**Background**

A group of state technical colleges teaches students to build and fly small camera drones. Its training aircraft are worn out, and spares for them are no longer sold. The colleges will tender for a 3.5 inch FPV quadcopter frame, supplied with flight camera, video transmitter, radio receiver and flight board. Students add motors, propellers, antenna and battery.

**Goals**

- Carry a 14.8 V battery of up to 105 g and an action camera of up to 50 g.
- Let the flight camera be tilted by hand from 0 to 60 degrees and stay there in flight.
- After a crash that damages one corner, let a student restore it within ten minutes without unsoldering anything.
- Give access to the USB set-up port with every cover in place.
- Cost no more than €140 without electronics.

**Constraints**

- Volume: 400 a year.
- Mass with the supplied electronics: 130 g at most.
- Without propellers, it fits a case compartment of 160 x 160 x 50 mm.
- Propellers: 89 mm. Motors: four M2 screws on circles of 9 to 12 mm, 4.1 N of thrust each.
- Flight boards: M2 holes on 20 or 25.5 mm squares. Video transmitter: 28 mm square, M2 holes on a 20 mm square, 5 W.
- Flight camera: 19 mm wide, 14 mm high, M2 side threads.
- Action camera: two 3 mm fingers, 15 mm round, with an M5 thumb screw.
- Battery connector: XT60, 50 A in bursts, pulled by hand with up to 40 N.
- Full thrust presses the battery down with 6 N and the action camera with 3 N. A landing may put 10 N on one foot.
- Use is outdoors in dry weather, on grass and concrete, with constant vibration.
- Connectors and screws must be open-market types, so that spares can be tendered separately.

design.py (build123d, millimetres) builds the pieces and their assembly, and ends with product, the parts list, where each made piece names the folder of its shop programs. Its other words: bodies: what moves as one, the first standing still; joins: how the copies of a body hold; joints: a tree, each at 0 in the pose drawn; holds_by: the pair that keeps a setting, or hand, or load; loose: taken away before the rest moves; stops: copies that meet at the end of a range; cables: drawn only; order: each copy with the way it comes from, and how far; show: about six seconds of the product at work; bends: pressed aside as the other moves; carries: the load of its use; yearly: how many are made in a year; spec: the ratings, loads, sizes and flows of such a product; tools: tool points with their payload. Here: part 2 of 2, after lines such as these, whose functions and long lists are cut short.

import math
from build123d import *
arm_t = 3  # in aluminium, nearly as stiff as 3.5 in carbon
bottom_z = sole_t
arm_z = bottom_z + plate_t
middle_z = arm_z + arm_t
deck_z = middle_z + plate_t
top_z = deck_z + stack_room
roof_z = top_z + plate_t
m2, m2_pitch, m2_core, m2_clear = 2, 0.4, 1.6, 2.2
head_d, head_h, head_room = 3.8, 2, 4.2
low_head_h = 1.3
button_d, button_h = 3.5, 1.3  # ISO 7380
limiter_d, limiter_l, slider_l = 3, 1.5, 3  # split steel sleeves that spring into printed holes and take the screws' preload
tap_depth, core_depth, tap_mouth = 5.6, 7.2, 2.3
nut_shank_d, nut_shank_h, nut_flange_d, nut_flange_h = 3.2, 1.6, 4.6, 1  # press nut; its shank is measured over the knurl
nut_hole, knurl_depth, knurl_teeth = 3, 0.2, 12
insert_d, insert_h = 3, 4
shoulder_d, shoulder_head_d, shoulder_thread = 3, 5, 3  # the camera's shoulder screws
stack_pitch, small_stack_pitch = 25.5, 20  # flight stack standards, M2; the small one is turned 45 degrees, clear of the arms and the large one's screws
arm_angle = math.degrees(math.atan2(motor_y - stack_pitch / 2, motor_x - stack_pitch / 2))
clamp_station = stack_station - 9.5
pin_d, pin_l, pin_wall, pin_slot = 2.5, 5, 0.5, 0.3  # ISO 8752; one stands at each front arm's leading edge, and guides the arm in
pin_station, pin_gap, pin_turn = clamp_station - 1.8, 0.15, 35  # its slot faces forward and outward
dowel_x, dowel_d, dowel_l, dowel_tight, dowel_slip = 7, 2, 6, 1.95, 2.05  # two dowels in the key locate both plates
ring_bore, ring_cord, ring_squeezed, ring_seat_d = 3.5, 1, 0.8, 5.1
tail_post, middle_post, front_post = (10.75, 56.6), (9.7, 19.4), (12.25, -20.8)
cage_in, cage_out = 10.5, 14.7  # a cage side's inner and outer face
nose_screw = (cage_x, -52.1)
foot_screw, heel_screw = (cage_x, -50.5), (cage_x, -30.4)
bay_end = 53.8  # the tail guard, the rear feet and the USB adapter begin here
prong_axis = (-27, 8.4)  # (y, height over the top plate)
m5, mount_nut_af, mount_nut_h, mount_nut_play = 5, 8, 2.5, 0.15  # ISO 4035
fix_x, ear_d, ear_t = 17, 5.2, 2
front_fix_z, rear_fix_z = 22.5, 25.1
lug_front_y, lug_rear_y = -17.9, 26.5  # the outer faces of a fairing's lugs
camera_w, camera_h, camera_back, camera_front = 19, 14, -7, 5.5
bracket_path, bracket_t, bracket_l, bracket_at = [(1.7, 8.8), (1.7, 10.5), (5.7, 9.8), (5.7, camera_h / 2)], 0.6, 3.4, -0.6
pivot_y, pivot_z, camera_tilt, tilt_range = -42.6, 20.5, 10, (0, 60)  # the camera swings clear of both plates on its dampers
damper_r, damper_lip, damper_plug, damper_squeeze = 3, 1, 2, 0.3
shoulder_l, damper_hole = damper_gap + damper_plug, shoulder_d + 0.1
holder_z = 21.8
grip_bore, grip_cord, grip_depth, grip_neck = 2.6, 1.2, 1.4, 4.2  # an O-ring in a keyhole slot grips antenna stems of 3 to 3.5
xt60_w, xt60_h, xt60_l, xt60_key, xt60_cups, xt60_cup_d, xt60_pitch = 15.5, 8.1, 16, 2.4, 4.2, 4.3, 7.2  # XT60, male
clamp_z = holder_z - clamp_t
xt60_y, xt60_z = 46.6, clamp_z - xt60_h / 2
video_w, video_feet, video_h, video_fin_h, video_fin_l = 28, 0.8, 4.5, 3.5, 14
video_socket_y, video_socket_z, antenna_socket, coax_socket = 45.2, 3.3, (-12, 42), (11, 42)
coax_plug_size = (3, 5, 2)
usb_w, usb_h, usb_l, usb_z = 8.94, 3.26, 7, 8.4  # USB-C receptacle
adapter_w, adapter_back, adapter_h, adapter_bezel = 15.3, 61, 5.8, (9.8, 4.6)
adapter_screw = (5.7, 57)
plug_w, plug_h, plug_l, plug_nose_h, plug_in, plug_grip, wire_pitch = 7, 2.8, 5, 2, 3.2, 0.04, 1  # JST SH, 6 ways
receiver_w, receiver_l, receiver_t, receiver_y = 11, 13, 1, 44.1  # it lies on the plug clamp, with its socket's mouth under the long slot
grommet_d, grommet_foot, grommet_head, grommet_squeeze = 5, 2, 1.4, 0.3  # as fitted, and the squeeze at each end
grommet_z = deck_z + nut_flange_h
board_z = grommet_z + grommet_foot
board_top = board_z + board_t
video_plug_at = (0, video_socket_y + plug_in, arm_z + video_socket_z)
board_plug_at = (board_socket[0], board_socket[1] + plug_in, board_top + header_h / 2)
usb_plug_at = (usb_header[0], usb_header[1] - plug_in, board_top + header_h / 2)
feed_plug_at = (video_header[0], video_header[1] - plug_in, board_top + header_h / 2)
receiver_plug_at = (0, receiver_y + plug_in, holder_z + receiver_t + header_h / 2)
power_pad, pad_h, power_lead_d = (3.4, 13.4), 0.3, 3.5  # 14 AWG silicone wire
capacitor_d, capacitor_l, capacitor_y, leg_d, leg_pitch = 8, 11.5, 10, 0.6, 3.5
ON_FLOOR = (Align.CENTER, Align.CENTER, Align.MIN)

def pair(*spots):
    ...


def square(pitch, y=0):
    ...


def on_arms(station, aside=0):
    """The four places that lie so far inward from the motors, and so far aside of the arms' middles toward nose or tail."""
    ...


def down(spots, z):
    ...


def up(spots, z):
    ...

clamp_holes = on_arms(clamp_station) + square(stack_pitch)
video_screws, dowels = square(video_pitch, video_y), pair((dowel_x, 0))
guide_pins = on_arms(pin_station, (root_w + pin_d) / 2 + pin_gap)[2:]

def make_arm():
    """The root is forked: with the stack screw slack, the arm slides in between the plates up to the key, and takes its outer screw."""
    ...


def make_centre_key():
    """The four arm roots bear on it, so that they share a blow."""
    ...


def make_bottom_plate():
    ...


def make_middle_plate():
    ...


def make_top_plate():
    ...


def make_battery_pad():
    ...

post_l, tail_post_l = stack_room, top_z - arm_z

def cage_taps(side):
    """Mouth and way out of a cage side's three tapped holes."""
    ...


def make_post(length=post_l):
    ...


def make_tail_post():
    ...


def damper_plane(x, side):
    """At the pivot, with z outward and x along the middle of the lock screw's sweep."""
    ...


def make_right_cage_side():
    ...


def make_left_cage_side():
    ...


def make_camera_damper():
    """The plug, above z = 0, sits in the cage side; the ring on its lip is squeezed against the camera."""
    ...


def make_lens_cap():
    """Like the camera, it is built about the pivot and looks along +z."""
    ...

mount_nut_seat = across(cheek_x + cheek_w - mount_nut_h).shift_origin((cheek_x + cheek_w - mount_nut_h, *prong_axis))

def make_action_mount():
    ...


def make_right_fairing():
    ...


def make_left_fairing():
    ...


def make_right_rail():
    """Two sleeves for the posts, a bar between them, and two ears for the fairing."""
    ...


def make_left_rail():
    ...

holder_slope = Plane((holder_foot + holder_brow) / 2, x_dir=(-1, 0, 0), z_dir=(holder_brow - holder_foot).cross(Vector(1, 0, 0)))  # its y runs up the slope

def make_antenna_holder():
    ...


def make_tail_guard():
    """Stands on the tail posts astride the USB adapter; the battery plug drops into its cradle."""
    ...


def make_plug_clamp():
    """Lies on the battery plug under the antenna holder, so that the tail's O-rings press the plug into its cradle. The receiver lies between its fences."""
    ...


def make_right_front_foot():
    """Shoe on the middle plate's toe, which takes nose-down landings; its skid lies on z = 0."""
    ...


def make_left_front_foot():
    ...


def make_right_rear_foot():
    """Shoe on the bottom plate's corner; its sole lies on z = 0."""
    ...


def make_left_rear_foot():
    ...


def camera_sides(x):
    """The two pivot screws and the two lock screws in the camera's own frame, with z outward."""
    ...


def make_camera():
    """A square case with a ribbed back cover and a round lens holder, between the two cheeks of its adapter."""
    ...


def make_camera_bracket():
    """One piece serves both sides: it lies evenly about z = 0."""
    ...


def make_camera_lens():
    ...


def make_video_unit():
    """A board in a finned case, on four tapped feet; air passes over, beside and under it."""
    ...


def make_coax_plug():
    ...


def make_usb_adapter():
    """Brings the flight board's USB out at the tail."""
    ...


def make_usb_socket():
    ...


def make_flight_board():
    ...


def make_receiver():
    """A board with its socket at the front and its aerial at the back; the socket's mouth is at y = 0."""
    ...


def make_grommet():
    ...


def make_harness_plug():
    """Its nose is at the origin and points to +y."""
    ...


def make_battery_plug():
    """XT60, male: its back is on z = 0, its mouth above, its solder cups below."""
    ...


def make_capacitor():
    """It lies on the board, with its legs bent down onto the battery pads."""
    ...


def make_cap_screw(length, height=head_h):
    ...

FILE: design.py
def make_button_screw(length):
    with BuildPart() as screw:
        with BuildSketch(Plane.XZ):
            with BuildLine():
                Polyline((1, button_h), (0, button_h), (0, -length), (m2 / 2, -length), (m2 / 2, 0), (button_d / 2, 0), (button_d / 2, 0.3))
                RadiusArc((button_d / 2, 0.3), (1, button_h), -1.8)
            make_face()
        revolve(axis=Axis.Z)
        with BuildSketch(Plane.XY.offset(button_h)):
            RegularPolygon(0.65, 6, major_radius=False)
        extrude(amount=-0.8, mode=Mode.SUBTRACT)
    return screw.part


def make_limiter(length):
    """Drawn as fitted, with its slit closed."""
    with BuildPart() as limiter:
        Cylinder(limiter_d / 2, length, align=ON_FLOOR)
        Hole(m2_clear / 2)
    return limiter.part


def make_o_ring(bore, cord):
    with BuildPart() as ring:
        Torus((bore + cord) / 2, cord / 2)
    return ring.part


def make_dowel():
    with BuildPart() as dowel:
        Cylinder(dowel_d / 2, dowel_l, align=ON_FLOOR)
        chamfer(dowel.edges().filter_by(GeomType.CIRCLE), 0.2)
    return dowel.part


def make_guide_pin():
    """A slotted spring pin, drawn as fitted."""
    with BuildPart() as pin:
        Cylinder(pin_d / 2, pin_l, align=ON_FLOOR)
        chamfer(pin.edges().filter_by(GeomType.CIRCLE), 0.25)
        Hole(pin_d / 2 - pin_wall)
        Box(pin_slot, pin_d, pin_l, align=(Align.CENTER, Align.MAX, Align.MIN), mode=Mode.SUBTRACT)
    return pin.part


def make_mount_nut():
    with BuildPart() as nut:
        with BuildSketch():
            RegularPolygon(mount_nut_af / 2, 6, major_radius=False)
        extrude(amount=mount_nut_h)
        Hole(m5 / 2)
    return nut.part


def make_press_nut():
    with BuildPart() as nut:
        Cylinder(nut_flange_d / 2, nut_flange_h, align=ON_FLOOR)
        chamfer(nut.edges().group_by(Axis.Z)[-1], 0.2)
        with BuildSketch():
            Circle(nut_shank_d / 2 - knurl_depth)
            with PolarLocations(nut_shank_d / 2 - knurl_depth, knurl_teeth):
                RegularPolygon(knurl_depth, 4)
        extrude(amount=-nut_shank_h)
        Hole(m2 / 2)
    return nut.part


def make_stack_nut():
    with BuildPart() as nut:
        with BuildSketch():
            RegularPolygon(2, 6, major_radius=False)
        extrude(amount=1.6)
        Cylinder(1.9, 2.2, align=ON_FLOOR)
        chamfer(nut.edges().group_by(Axis.Z)[-1], 0.3)
        Hole(m2 / 2)
    return nut.part


def make_camera_screw():
    """Its shoulder seats on the camera, and so sets how far the damper is squeezed."""
    with BuildPart() as screw:
        Cylinder(shoulder_head_d / 2, head_h, align=ON_FLOOR)
        chamfer(screw.edges().group_by(Axis.Z)[-1], 0.2)
        with Locations((0, 0, -shoulder_l)):
            Cylinder(shoulder_d / 2, shoulder_l, align=ON_FLOOR)
            Cylinder(m2 / 2, 2 * shoulder_thread)
        with BuildSketch(Plane.XY.offset(head_h)):
            RegularPolygon(1, 6, major_radius=False)
        extrude(amount=-1.3, mode=Mode.SUBTRACT)
    return screw.part


def make_fairing_insert():
    with BuildPart() as insert:
        with BuildSketch():
            Circle(insert_d / 2)
            Circle(m2 / 2, mode=Mode.SUBTRACT)
        extrude(amount=-insert_h)
    return insert.part


def on_lugs(front, rear):
    """The four fairing screws, so far outside the front and the rear lugs, with z outward."""
    return [Location((side * fix_x, y, z), (turn, 0, 0)) for side in (1, -1) for y, z, turn in ((lug_front_y - front, front_fix_z, 90), (lug_rear_y + rear, rear_fix_z, -90))]


def under_feet(out):
    """The four foot screws, so far under the plates, with z downward."""
    return up(pair(tail_post), bottom_z - out) + up(pair(foot_screw), middle_z - out)


camera_place = Location((0, pivot_y, pivot_z), (90 - camera_tilt, 0, 0))
arm_turns = (arm_angle, 180 - arm_angle, 180 + arm_angle, -arm_angle)

if __name__ == "__main__":
    arm, post, tail, damper = make_arm(), make_post(), make_tail_post(), make_camera_damper()
    guide_pin, pad_screw, bracket = make_guide_pin(), make_cap_screw(6, low_head_h), make_camera_bracket()
    press_nut, stack_nut, grommet, plug = make_press_nut(), make_stack_nut(), make_grommet(), make_harness_plug()
    screw = {length: make_cap_screw(length) for length in (5, 6, 8, 18)}
    button = {length: make_button_screw(length) for length in (6, 8)}
    camera_screw, insert, dowel = make_camera_screw(), make_fairing_insert(), make_dowel()
    limiter, slider, post_ring = make_limiter(limiter_l), make_limiter(slider_l), make_o_ring(ring_bore, ring_cord)
    assembly = Compound(children=[
        Location((0, 0, bottom_z)) * make_bottom_plate(),  # Bottom plate-1
        *[Location((x, y, bottom_z), math.copysign(pin_turn, x)) * guide_pin for x, y in guide_pins],  # Guide pin
        Location((0, 0, arm_z)) * make_centre_key(),  # Centre key-1
        *[place * dowel for place in down(dowels, arm_z + (arm_t - dowel_l) / 2)],  # Dowel
        *[Location((x, y, arm_z), turn) * arm for (x, y), turn in zip(on_arms(0), arm_turns)],  # Arm
        Location((0, 0, middle_z)) * make_middle_plate(),  # Middle plate-1
        *[place * press_nut for place in down(clamp_holes, deck_z)],  # Press nut
        *[place * screw[8] for place in up(on_arms(clamp_station), bottom_z)],  # Arm screw
        *[place * screw[18] for place in up(square(stack_pitch), bottom_z)],  # Stack screw
        *[place * post for place in down(pair(middle_post, front_post), deck_z)],  # Post
        *[place * tail for place in down(pair(tail_post), arm_z)],  # Tail post
        *[place * screw[6] for place in up(pair(middle_post, front_post, heel_screw), middle_z)],  # Deck screw
        Location((0, 0, 0)) * make_right_rear_foot(),  # Right rear foot-1
        Location((0, 0, 0)) * make_left_rear_foot(),  # Left rear foot-1
        Location((0, 0, 0)) * make_right_front_foot(),  # Right front foot-1
        Location((0, 0, 0)) * make_left_front_foot(),  # Left front foot-1
        *[place * limiter for place in under_feet(0) + down(pair(front_post, nose_screw), roof_z)],  # Limiter
        *[place * button[8] for place in under_feet(limiter_l)],  # Foot screw
        Location((0, 0, 0)) * make_right_cage_side(),  # Right cage side-1
        Location((0, 0, 0)) * make_left_cage_side(),  # Left cage side-1
        *[damper_plane(side * cage_in, side).location * damper for side in (1, -1)],  # Camera damper
        camera_place * make_camera(),  # Camera-1
        camera_place * make_camera_lens(),  # Camera lens-1
        *[camera_place * Location((0, 0, bracket_at), (0, turn, 0)) * bracket for turn in (0, 180)],  # Camera bracket
        camera_place * make_lens_cap(),  # Lens cap-1
        *[camera_place * place * camera_screw for place in camera_sides(cage_in + damper_plug)],  # Camera screw
        Location((0, 0, arm_z)) * make_video_unit(),  # Video unit-1
        Location((*coax_socket, arm_z + video_h)) * make_coax_plug(),  # Coax plug-1
        Location((0, 0, arm_z)) * make_usb_adapter(),  # USB adapter-1
        Location((0, adapter_back + 0.2, usb_z), (-90, 0, 0)) * make_usb_socket(),  # USB socket-1
        *[place * screw[5] for place in up(video_screws + pair(adapter_screw), bottom_z)],  # Video screw
        Location((0, 0, board_z)) * make_flight_board(),  # Flight board-1
        *[place * grommet for place in down(square(stack_pitch), grommet_z)],  # Grommet
        *[place * stack_nut for place in down(square(stack_pitch), board_top + grommet_head)],  # Stack nut
        Location(receiver_plug_at) * plug,  # Harness plug-1
        Location(board_plug_at) * plug,  # Harness plug-2
        Location(usb_plug_at, 180) * plug,  # Harness plug-3
        Location(video_plug_at) * plug,  # Video plug-1
        Location(feed_plug_at, 180) * plug,  # Video plug-2
        Location((0, 0, 0)) * make_right_rail(),  # Right rail-1
        Location((0, 0, 0)) * make_left_rail(),  # Left rail-1
        Location((0, xt60_y, xt60_z), (-90, 0, 0)) * make_battery_plug(),  # Battery plug-1
        Location((0, capacitor_y, board_top)) * make_capacitor(),  # Capacitor-1
        Location((0, 0, 0)) * make_right_fairing(),  # Right fairing-1
        Location((0, 0, 0)) * make_left_fairing(),  # Left fairing-1
        *[place * insert for place in on_lugs(0, 0)],  # Fairing insert
        *[place * slider for place in on_lugs(0, 0)[::2]],  # Ear sleeve
        *[place * button[6] for place in on_lugs(slider_l, ear_t)[::2]],  # Fairing screw
        *[place * screw[6] for place in on_lugs(slider_l, ear_t)[1::2]],  # Rear fairing screw
        Location((0, 0, 0)) * make_tail_guard(),  # Tail guard-1
        Location((0, 0, clamp_z)) * make_plug_clamp(),  # Plug clamp-1
        Location((0, receiver_y, holder_z)) * make_receiver(),  # Receiver-1
        Location((0, 0, 0)) * make_antenna_holder(),  # Antenna holder-1
        holder_slope.offset(-grip_depth).location * make_o_ring(grip_bore, grip_cord),  # Antenna grip-1
        *[place * post_ring for place in down(pair(tail_post, middle_post, front_post), top_z - ring_squeezed / 2)],  # Post ring
        Location((0, 0, top_z)) * make_top_plate(),  # Top plate-1
        Location((0, 0, roof_z)) * make_action_mount(),  # Action mount-1
        Location((0, 0, roof_z)) * mount_nut_seat.location * make_mount_nut(),  # Mount nut-1
        *[place * screw[6] for place in down(pair(tail_post), roof_z)],  # Top screw
        *[place * pad_screw for place in down(pair(middle_post), roof_z)],  # Pad screw
        *[place * screw[8] for place in down(pair(front_post, nose_screw), roof_z + limiter_l)],  # Mount screw
        Location((0, 0, roof_z)) * make_battery_pad(),  # Battery pad-1
    ])


# ---- The product

def copies(name, *numbers):
    """Copies 1 to n for one number, else those that are listed."""
    return [f"{name}-{k}" for k in (range(1, numbers[0] + 1) if len(numbers) == 1 else numbers)]


def thread(mouth, way, depth):
    return {"male": False, "d": m2, "pitch": m2_pitch, "from": list(mouth), "to": [m - w * depth for m, w in zip(mouth, way)]}


def shank(length, below=0):
    return [{**thread((0, 0, -below), ABOVE, length), "male": True}]


def made(name, material, finish, **more):
    return {name: {"folder": name.lower().replace(" ", "_"), "material": material, "finish": finish, **more}}


def harness_wire(k, finish):
    """One of four wires that are twisted together from the receiver to the flight board."""
    lay, radius, fan = 12, 0.75, (k - 1.5) * wire_pitch
    spine = [(37, 0.1, 24.5), (34, -0.1, 24.7), (31, -0.5, 24.8), (28, -0.8, 24.8), (25.5, -1, 24.8), *[(y, -1.3, 24.8) for y in range(23, -12, -3)], (-13, -1.5, 24.9)]
    points = [(fan, receiver_plug_at[1] - plug_l, receiver_plug_at[2]), (0.85 * fan, 40.3, receiver_plug_at[2])]
    for y, x, z in spine:
        turn = 2 * math.pi * (y / lay + k / 4)
        points.append((x + radius * math.cos(turn), y, z + radius * math.sin(turn)))
    x, y, z = board_plug_at[0] + fan, board_plug_at[1] - plug_l, board_plug_at[2]
    points += [(x, y - 1, z + 8.4), (x, y - 4, z + 7), (x, y - 5.2, z + 4.2), (x, y - 3.8, z + 1.2), (x, y, z)]
    ways = [(0, -1, 0), *[tuple((Vector(b) - Vector(a)).normalized()) for a, b in zip(points, points[2:])], (0, 1, 0)]
    return {"d": 0.8, "finish": finish, "through": [["frame", list(p), list(w)] for p, w in zip(points, ways)]}


def power_lead(side):
    """From a solder cup of the battery plug, past the harness, to a battery pad."""
    cup, splayed = [side * xt60_pitch / 2, xt60_y - xt60_cups + 1, xt60_z], [side * 0.35, -1, 0]
    widest = [side * 6.2, 32, xt60_z]
    pad = [side * (power_pad[0] + 1), power_pad[1], board_top + pad_h + power_lead_d / 2]
    return {"d": power_lead_d, "finish": "black rubber", "through": [["frame", cup, splayed], ["frame", widest, NOSE], ["frame", pad, NOSE]]}


phenolic = "phenolic laminate"
glass_epoxy = "glass-epoxy laminate"  # for the two plates that clamp the arms: they must outlast an arm that folds
arm_stock = "aluminium 7075-T6"
nylon = "PA12"
black, silver, grey, anodised = "#1d1e21 plastic", "#b4b8c0 paint", "#94989f plastic", "#25262a anodised"
look = [0, -math.cos(math.radians(camera_tilt)), math.sin(math.radians(camera_tilt))]
camera_lead = [0, pivot_y + look[1] * camera_back, pivot_z + look[2] * camera_back]
action_pivot = [0, prong_axis[0], roof_z + prong_axis[1]]
camera_name = "FPV nano camera 14 x 14 in its 19 mm adapter, with brackets and coaxial lead"
video_name = "digital FPV video transmitter 28 x 28, holes 20 x 20, 7 to 26 V 5 W, with finned heat sink"
adapter_name = "USB-C adapter for flight controllers, with JST SH lead"
board_name = "AIO flight controller with 4 x 20 A speed controller, 4S, 25.5 x 25.5, on grommets"
ABOVE, BELOW, NOSE, TAIL, RIGHT, LEFT = [0, 0, 1], [0, 0, -1], [0, -1, 0], [0, 1, 0], [1, 0, 0], [-1, 0, 0]
camera_unit = ["Camera-1", "Camera lens-1", *copies("Camera bracket", 2)]
feet, rails = ["Right rear foot-1", "Left rear foot-1", "Right front foot-1", "Left front foot-1"], ["Right rail-1", "Left rail-1"]


def put(names, way, travel):
    return {"put": [names] if isinstance(names, str) else names, "from": way, "travel": travel}


product = {
    "name": "3.5 inch FPV quadcopter frame",
    "yearly": 400,
    "pieces": {
        **made("Arm", arm_stock, anodised),
        **made("Centre key", phenolic, "#232428 plastic"),
        **made("Bottom plate", glass_epoxy, "#232428 plastic"),
        **made("Middle plate", glass_epoxy, "#232428 plastic"),
        **made("Top plate", phenolic, "#2e2f34 plastic"),
        **made("Battery pad", "rubber", "#9c9d9b rubber"),
        **made("Post", "aluminium 6061-T6", anodised, threads=[thread((0, 0, 0), BELOW, tap_depth), thread((0, 0, post_l), ABOVE, tap_depth)]),
        **made("Tail post", "aluminium 6061-T6", anodised, threads=[thread((0, 0, 0), BELOW, tap_depth), thread((0, 0, tail_post_l), ABOVE, tap_depth)]),
        **made("Right cage side", "aluminium 6061-T6", anodised, threads=[thread(mouth, way, tap_depth) for mouth, way in cage_taps(1)]),
        **made("Left cage side", "aluminium 6061-T6", anodised, threads=[thread(mouth, way, tap_depth) for mouth, way in cage_taps(-1)]),
        **made("Camera damper", "silicone", "black rubber"),
        **made("Lens cap", "silicone", "#2f7fb0 rubber"),
        **made("Action mount", nylon, grey),
        **made("Antenna holder", nylon, grey),
        **made("Right fairing", nylon, silver),
        **made("Left fairing", nylon, silver),
        **made("Right rail", nylon, black),
        **made("Left rail", nylon, black),
        **made("Tail guard", nylon, black),
        **made("Plug clamp", nylon, black),
        **made("Right front foot", nylon, black),
        **made("Left front foot", nylon, black),
        **made("Right rear foot", nylon, "#77797c plastic"),
        **made("Left rear foot", nylon, "#77797c plastic"),
        "Camera lens": {"bought": camera_name, "material": "glass", "finish": "#1b2740 plastic", "grams": 0.1},  # coated glass
        "Camera bracket": {"bought": camera_name, "material": "stainless steel 304", "finish": "stainless steel", "grams": 0.14},
        "Camera": {"bought": camera_name, "finish": black, "grams": 7.7,
                   "threads": [thread(place.position, place.z_axis.direction, 4) for place in camera_sides(camera_w / 2)]},
        "Video unit": {"bought": video_name, "finish": "#2b2c30 paint", "grams": 8, "threads": [thread((x, y, 0), BELOW, 4) for x, y in video_screws]},
        "Coax plug": {"bought": "micro-coaxial plug, 20 ways", "material": "PA6", "finish": black, "grams": 0.1},
        "USB adapter": {"bought": adapter_name, "finish": "#2b2c30 plastic", "grams": 0.8, "threads": [thread((x, y, 0), BELOW, 4) for x, y in pair(adapter_screw)]},
        "USB socket": {"bought": adapter_name, "finish": "stainless steel", "inside": black, "grams": 0.6},
        "Flight board": {"bought": board_name, "finish": "#17191b plastic", "grams": 7},
        "Grommet": {"bought": board_name, "material": "silicone", "finish": "#b02a24 rubber", "grams": 0.1},
        "Harness plug": {"bought": "JST SH plug, 6 ways", "material": "PA6", "finish": "white plastic", "grams": 0.1},
        "Video plug": {"bought": "JST SH plug, 6 ways, black", "material": "PA6", "finish": black, "grams": 0.1},
        "Receiver": {"bought": "2.4 GHz radio receiver 11 x 13, 5 V 0.5 W, with ceramic aerial and JST SH socket", "finish": "#17191b plastic", "grams": 0.6},
        "Battery plug": {"bought": "XT60 plug, male, 30 A, 60 A peak", "finish": black, "grams": 3.3},
        "Capacitor": {"bought": "electrolytic capacitor 220 uF 35 V, 8 x 11.5", "finish": black, "grams": 1},
        "Press nut": {"bought": "knurled press nut M2 for laminate", "material": "stainless steel 304", "finish": "stainless steel", "grams": 0.17,
                      "threads": [thread((0, 0, nut_flange_h), ABOVE, nut_flange_h + nut_shank_h)]},
        # The airframe shakes: every screw is bought with a thread-locking patch, and the stack nuts have nylon rings.
        "Arm screw": {"bought": "ISO4762 M2x8", "finish": "blackened steel"},
        "Stack screw": {"bought": "ISO4762 M2x18", "finish": "blackened steel"},
        "Deck screw": {"bought": "ISO4762 M2x6", "finish": "blackened steel"},
        "Top screw": {"bought": "ISO4762 M2x6", "finish": "blackened steel"},
        "Pad screw": {"bought": "low head socket cap screw M2x6, 10.9", "finish": "blackened steel", "grams": 0.2, "threads": shank(6)},
        "Mount screw": {"bought": "ISO4762 M2x8", "finish": "blackened steel"},
        "Video screw": {"bought": "ISO4762 M2x5", "finish": "blackened steel"},
        "Foot screw": {"bought": "button head socket screw M2x8, 10.9", "finish": "blackened steel", "grams": 0.2, "threads": shank(8)},
        "Camera screw": {"bought": "shoulder screw 3 x 3, M2", "material": "stainless steel 304", "finish": "stainless steel", "grams": 0.5, "threads": shank(shoulder_thread, shoulder_l)},
        "Fairing screw": {"bought": "button head socket screw M2x6, A2", "material": "stainless steel 304", "finish": "stainless steel", "grams": 0.17, "threads": shank(6)},
        "Rear fairing screw": {"bought": "ISO4762 M2x6", "material": "stainless steel 304", "finish": "stainless steel"},
        "Stack nut": {"bought": "ISO10511 M2"},
        "Fairing insert": {"bought": "INSERT M2x4"},
        "Mount nut": {"bought": "ISO4035 M5", "finish": "blackened steel"},
        "Dowel": {"bought": "ISO2338 2x6"},
        "Guide pin": {"bought": "slotted spring pin ISO 8752 2.5 x 5, stainless", "material": "stainless spring steel 301", "finish": "stainless steel", "grams": 0.11},
        "Limiter": {"bought": "split compression limiter M2, 3 x 1.5", "material": "spring steel", "finish": "blackened steel", "grams": 0.04},
        "Ear sleeve": {"bought": "split compression limiter M2, 3 x 3", "material": "spring steel", "finish": "blackened steel", "grams": 0.08},
        "Post ring": {"bought": "ORING 3.5x1", "material": "rubber EPDM"},

        "Antenna grip": {"bought": "ORING 2.6x1.2", "material": "rubber EPDM"},
    },
    "bodies": {"frame": [], "camera": [*camera_unit, *copies("Camera screw", 4)], "cap": ["Lens cap-1"]},
    "joins": [
        *[[nut, "Middle plate-1", "press"] for nut in copies("Press nut", 8)],
        # The knurled inserts are melted in, and the leads' plugs are only plugged in
        *[[insert, "Right fairing-1", "press"] for insert in copies("Fairing insert", 1, 2)],
        *[[insert, "Left fairing-1", "press"] for insert in copies("Fairing insert", 3, 4)],
        ["Harness plug-1", "Receiver-1", "press"],
        ["Video plug-1", "Video unit-1", "press"],
        ["Video plug-2", "Flight board-1", "press"],
        ["Harness plug-2", "Flight board-1", "press"],
        ["Harness plug-3", "Flight board-1", "press"],
        ["Coax plug-1", "Video unit-1", "press"],
        *[[pin, "Bottom plate-1", "press"] for pin in copies("Guide pin", 2)],
        *[[dowel, "Centre key-1", "press"] for dowel in copies("Dowel", 2)],
        *[[limiter, host, "press"] for limiter, host in zip(copies("Limiter", 8), feet + 4 * ["Action mount-1"])],
        *[[sleeve, rail, "press"] for sleeve, rail in zip(copies("Ear sleeve", 2), rails)],
        ["Mount nut-1", "Action mount-1", "glue"],  # a drop keeps it in; the pocket's flats and floor take the screw's load
        ["Capacitor-1", "Flight board-1", "solder"],  # a bead of silicone holds its can too
        ["Receiver-1", "Plug clamp-1", "glue"],  # by acrylic transfer tape
        ["Battery pad-1", "Top plate-1", "glue"],  # by its self-adhesive back
    ],
    # The kit has no motors, so no drives: the rotors' axes are the centres of the four pads.
    "joints": [
        {"name": "camera tilt", "type": "hinge", "on": "frame", "moves": "camera", "at": [0, pivot_y, pivot_z], "axis": LEFT,
         "range": [angle - camera_tilt for angle in tilt_range], "holds_by": ["Camera damper-1", "Camera-1"]},
        {"name": "lens cap", "type": "slide", "on": "camera", "moves": "cap", "at": [0, pivot_y, pivot_z], "axis": look, "range": [0, 25], "loose": True},
    ],
    "bends": [["Lens cap-1", "Camera-1"]],  # the lens barrel presses the cap's ribs aside
    "stops": [{"joint": "camera tilt", "at": angle - camera_tilt, "between": ["Camera screw-3", "Camera damper-1"]} for angle in tilt_range],
    # Battery rail, 14.8 V, 30 A, 60 A peak: the pilot's 4S pack -> XT60 plug -> two black-sleeved 14 AWG leads, plus on the right -> the flight board's battery pads,
    # with the capacitor across them. A hover draws about 5 A, a burst of full thrust about 50 A (12.5 A on each 20 A controller).
    # Such flight packs have no fuse or protection board: the flight board warns of low voltage.
    # Receiver rail, 5 V, 0.1 A: the board's front socket -> red and black wires of the twisted harness -> receiver; white and blue are its serial lines.
    # Video rail, 9 V, 0.6 A, and serial lines: the board's right socket -> flat lead with black plugs -> video unit.
    # The slipstream cools that unit's 24 cm2 of case and fins through the open bay, to about 30 K over the air; it idles at low power until the motors are armed.
    # Camera, 3.3 V, 0.3 A, and its signal: the coaxial lead, which lies in a slack bow and is plugged into the video unit.
    # USB, 5 V, 0.5 A, for set-up: the adapter in the tail -> flat four-way lead -> the flight board's left socket.
    # The board's twelve motor pads and the antenna socket wait for the pilot's motors and antenna. The radio disarms the motors; pulling the XT60 isolates everything.
    "cables": [
        *[harness_wire(k, finish) for k, finish in enumerate(("#b3262a plastic", "black plastic", "white plastic", "#2c3a52 plastic"))],
        {"d": 1.6, "finish": "black rubber", "through": [["camera", camera_lead, [-v for v in look]], ["frame", [1.8, -24, 15.5], [0.25, 1, 0]], ["frame", [8.6, -6, 22], TAIL],
                                                        ["frame", [5.4, 19, 22.4], TAIL], ["frame", [8.6, 33, 21.5], [0.3, 1, -0.3]],
                                                        ["frame", [*coax_socket, arm_z + video_h + coax_plug_size[2]], BELOW]]},
        {"d": 0.8, "finish": "black plastic", "through": [["frame", [usb_plug_at[0], usb_plug_at[1] + plug_l, usb_plug_at[2]], TAIL], ["frame", [-5, 19, 21.5], TAIL],
                                                          ["frame", [-9, 35, 19.5], [-0.2, 1, -0.6]], ["frame", [-7.5, 46.5, 10.8], [0.2, 1, 0]], ["frame", [-5.5, bay_end, 10.7], TAIL]]},
        {"d": 0.8, "finish": "black plastic", "through": [["frame", [feed_plug_at[0], feed_plug_at[1] + plug_l, feed_plug_at[2]], TAIL], ["frame", [6.6, 11, 19.6], [-0.3, 1, 0.2]],
                                                          ["frame", [4.2, 20, 20.2], [-0.2, 1, 0]], ["frame", [1.2, 31, 16.5], [-0.2, 1, -0.8]],
                                                          ["frame", [video_plug_at[0], video_plug_at[1] - plug_l, video_plug_at[2]], TAIL]]},
        power_lead(1),
        power_lead(-1),
    ],
    "order": [
        {"put": ["Bottom plate-1"]},
        put(copies("Guide pin", 2), ABOVE, 8),
        {"group": "key", "steps": [{"put": ["Centre key-1"]}, put(copies("Dowel", 2), ABOVE, 8)]},
        put("@key", ABOVE, 10),
        {"group": "deck", "steps": [{"put": ["Middle plate-1"]}, put(copies("Press nut", 8), ABOVE, 6), put(copies("Post", 4), ABOVE, 6), put(copies("Deck screw", 4), BELOW, 10)]},
        put("@deck", ABOVE, 12),
        put(copies("Stack screw", 4), BELOW, 22),  # left a turn slack until the arms are in
        *[put(arm, list(Vector(1, 0, 0).rotate(Axis.Z, turn)), 30) for arm, turn in zip(copies("Arm", 4), arm_turns)],
        put(copies("Arm screw", 4), BELOW, 12),
        put(copies("Tail post", 2), ABOVE, 30),
        *[{"group": f"shoe {k}", "steps": [{"put": [foot]}, put(f"Limiter-{k}", ABOVE, 8)]} for k, foot in enumerate(feet, 1)],
        put("@shoe 1", BELOW, 10),
        put("@shoe 2", BELOW, 10),
        put(copies("Foot screw", 2), BELOW, 12),
        {"group": "right cage", "steps": [{"put": ["Right cage side-1"]}, put("Camera damper-1", LEFT, 6)]},
        {"group": "left cage", "steps": [{"put": ["Left cage side-1"]}, put("Camera damper-2", RIGHT, 6)]},
        {"group": "nose", "steps": [{"put": camera_unit}, put("@right cage", RIGHT, 8), put("@left cage", LEFT, 8),
                                    *[put(f"Camera screw-{k}", RIGHT if k % 2 else LEFT, 10) for k in range(1, 5)]]},
        put("@nose", ABOVE, 25),
        put("@shoe 3", BELOW, 12),
        put("@shoe 4", BELOW, 12),
        put(copies("Foot screw", 3, 4) + copies("Deck screw", 5, 6), BELOW, 16),
        put("Video unit-1", ABOVE, 30),
        put(["USB adapter-1", "USB socket-1"], ABOVE, 30),
        put(copies("Video screw", 6), BELOW, 10),
        {"group": "stack", "steps": [{"put": ["Flight board-1", *copies("Grommet", 4)]}, put("Capacitor-1", ABOVE, 10)]},
        put("@stack", ABOVE, 25),
        put(copies("Stack nut", 4), ABOVE, 20),
        {"put": ["Video plug-1", "Harness plug-2"], "path": [[0, -4, 0], [0, 0, 25]]},
        {"put": ["Video plug-2", "Harness plug-3"], "path": [[0, 4, 0], [0, 0, 25]]},
        put("Coax plug-1", ABOVE, 25),
        put("Tail guard-1", ABOVE, 30),
        put("Battery plug-1", ABOVE, 20),
        put("Plug clamp-1", ABOVE, 12),
        put("Receiver-1", ABOVE, 10),
        {"put": ["Harness plug-1"], "path": [[0, -4, 0], [0, 0, 10]]},
        *[{"group": f"rail {k}", "steps": [{"put": [rail]}, put(f"Ear sleeve-{k}", NOSE, 8)]} for k, rail in enumerate(rails, 1)],
        put("@rail 1", ABOVE, 25),
        put("@rail 2", ABOVE, 25),
        {"group": "holder", "steps": [{"put": ["Antenna holder-1"]}, put("Antenna grip-1", list(-holder_slope.y_dir), 8)]},
        put("@holder", ABOVE, 12),
        put(copies("Post ring", 6), ABOVE, 5),
        put("Top plate-1", ABOVE, 10),
        {"group": "mount", "steps": [{"put": ["Action mount-1"]}, put(copies("Limiter", 5, 6, 7, 8), ABOVE, 5), put("Mount nut-1", RIGHT, 8)]},
        put("@mount", ABOVE, 10),
        put(copies("Top screw", 2) + copies("Pad screw", 2) + copies("Mount screw", 4), ABOVE, 22),
        put("Battery pad-1", ABOVE, 15),
        {"group": "right shell", "steps": [{"put": ["Right fairing-1"]}, put("Fairing insert-1", NOSE, 20), put("Fairing insert-2", TAIL, 20)]},
        {"group": "left shell", "steps": [{"put": ["Left fairing-1"]}, put("Fairing insert-3", NOSE, 20), put("Fairing insert-4", TAIL, 20)]},
        put("@right shell", RIGHT, 15),
        put("@left shell", LEFT, 15),
        put(copies("Fairing screw", 2), NOSE, 45),
        put(copies("Rear fairing screw", 2), TAIL, 45),
        put("Lens cap-1", look, 20),
    ],
    "show": [
        {"move": {"lens cap": 25}, "seconds": 1},
        {"move": {"camera tilt": tilt_range[1] - camera_tilt}, "seconds": 1.5},
        {"move": {"camera tilt": tilt_range[0] - camera_tilt}, "seconds": 1.5},
        {"move": {"camera tilt": 0}, "seconds": 1},
        {"move": {"lens cap": 0}, "seconds": 1},
    ],
    "tools": [{"on": "Action mount-1", "at": action_pivot, "payload_kg": 0.05}],
    "carries": [{"on": ["Battery pad-1"], "newtons": 1.1}, {"on": ["Action mount-1"], "newtons": 0.5}],  # a 105 g pack and a 50 g camera, on the ground
    "spec": {
        "grams": 120,
        "volts": 14.8,
        "mates": [["Middle plate-1", f"holes {stack_pitch}"], ["Middle plate-1", f"holes {small_stack_pitch}"]],
        # Full thrust, which presses pack and camera down with nearly six times their weight; and a hand on the battery plug
        "loads": [*[{"on": f"Arm-{k}", "newtons": 4.1, "way": ABOVE, "at": [x, y, middle_z]} for k, (x, y) in enumerate(on_arms(0), 1)],
                  {"on": "Top plate-1", "newtons": 6, "way": BELOW, "at": [8, 5, roof_z]},
                  {"on": "Action mount-1", "newtons": 3, "way": BELOW, "at": action_pivot},
                  {"on": "Battery plug-1", "newtons": 40, "way": TAIL, "at": [0, xt60_y + xt60_l, xt60_z]}],
    },
}
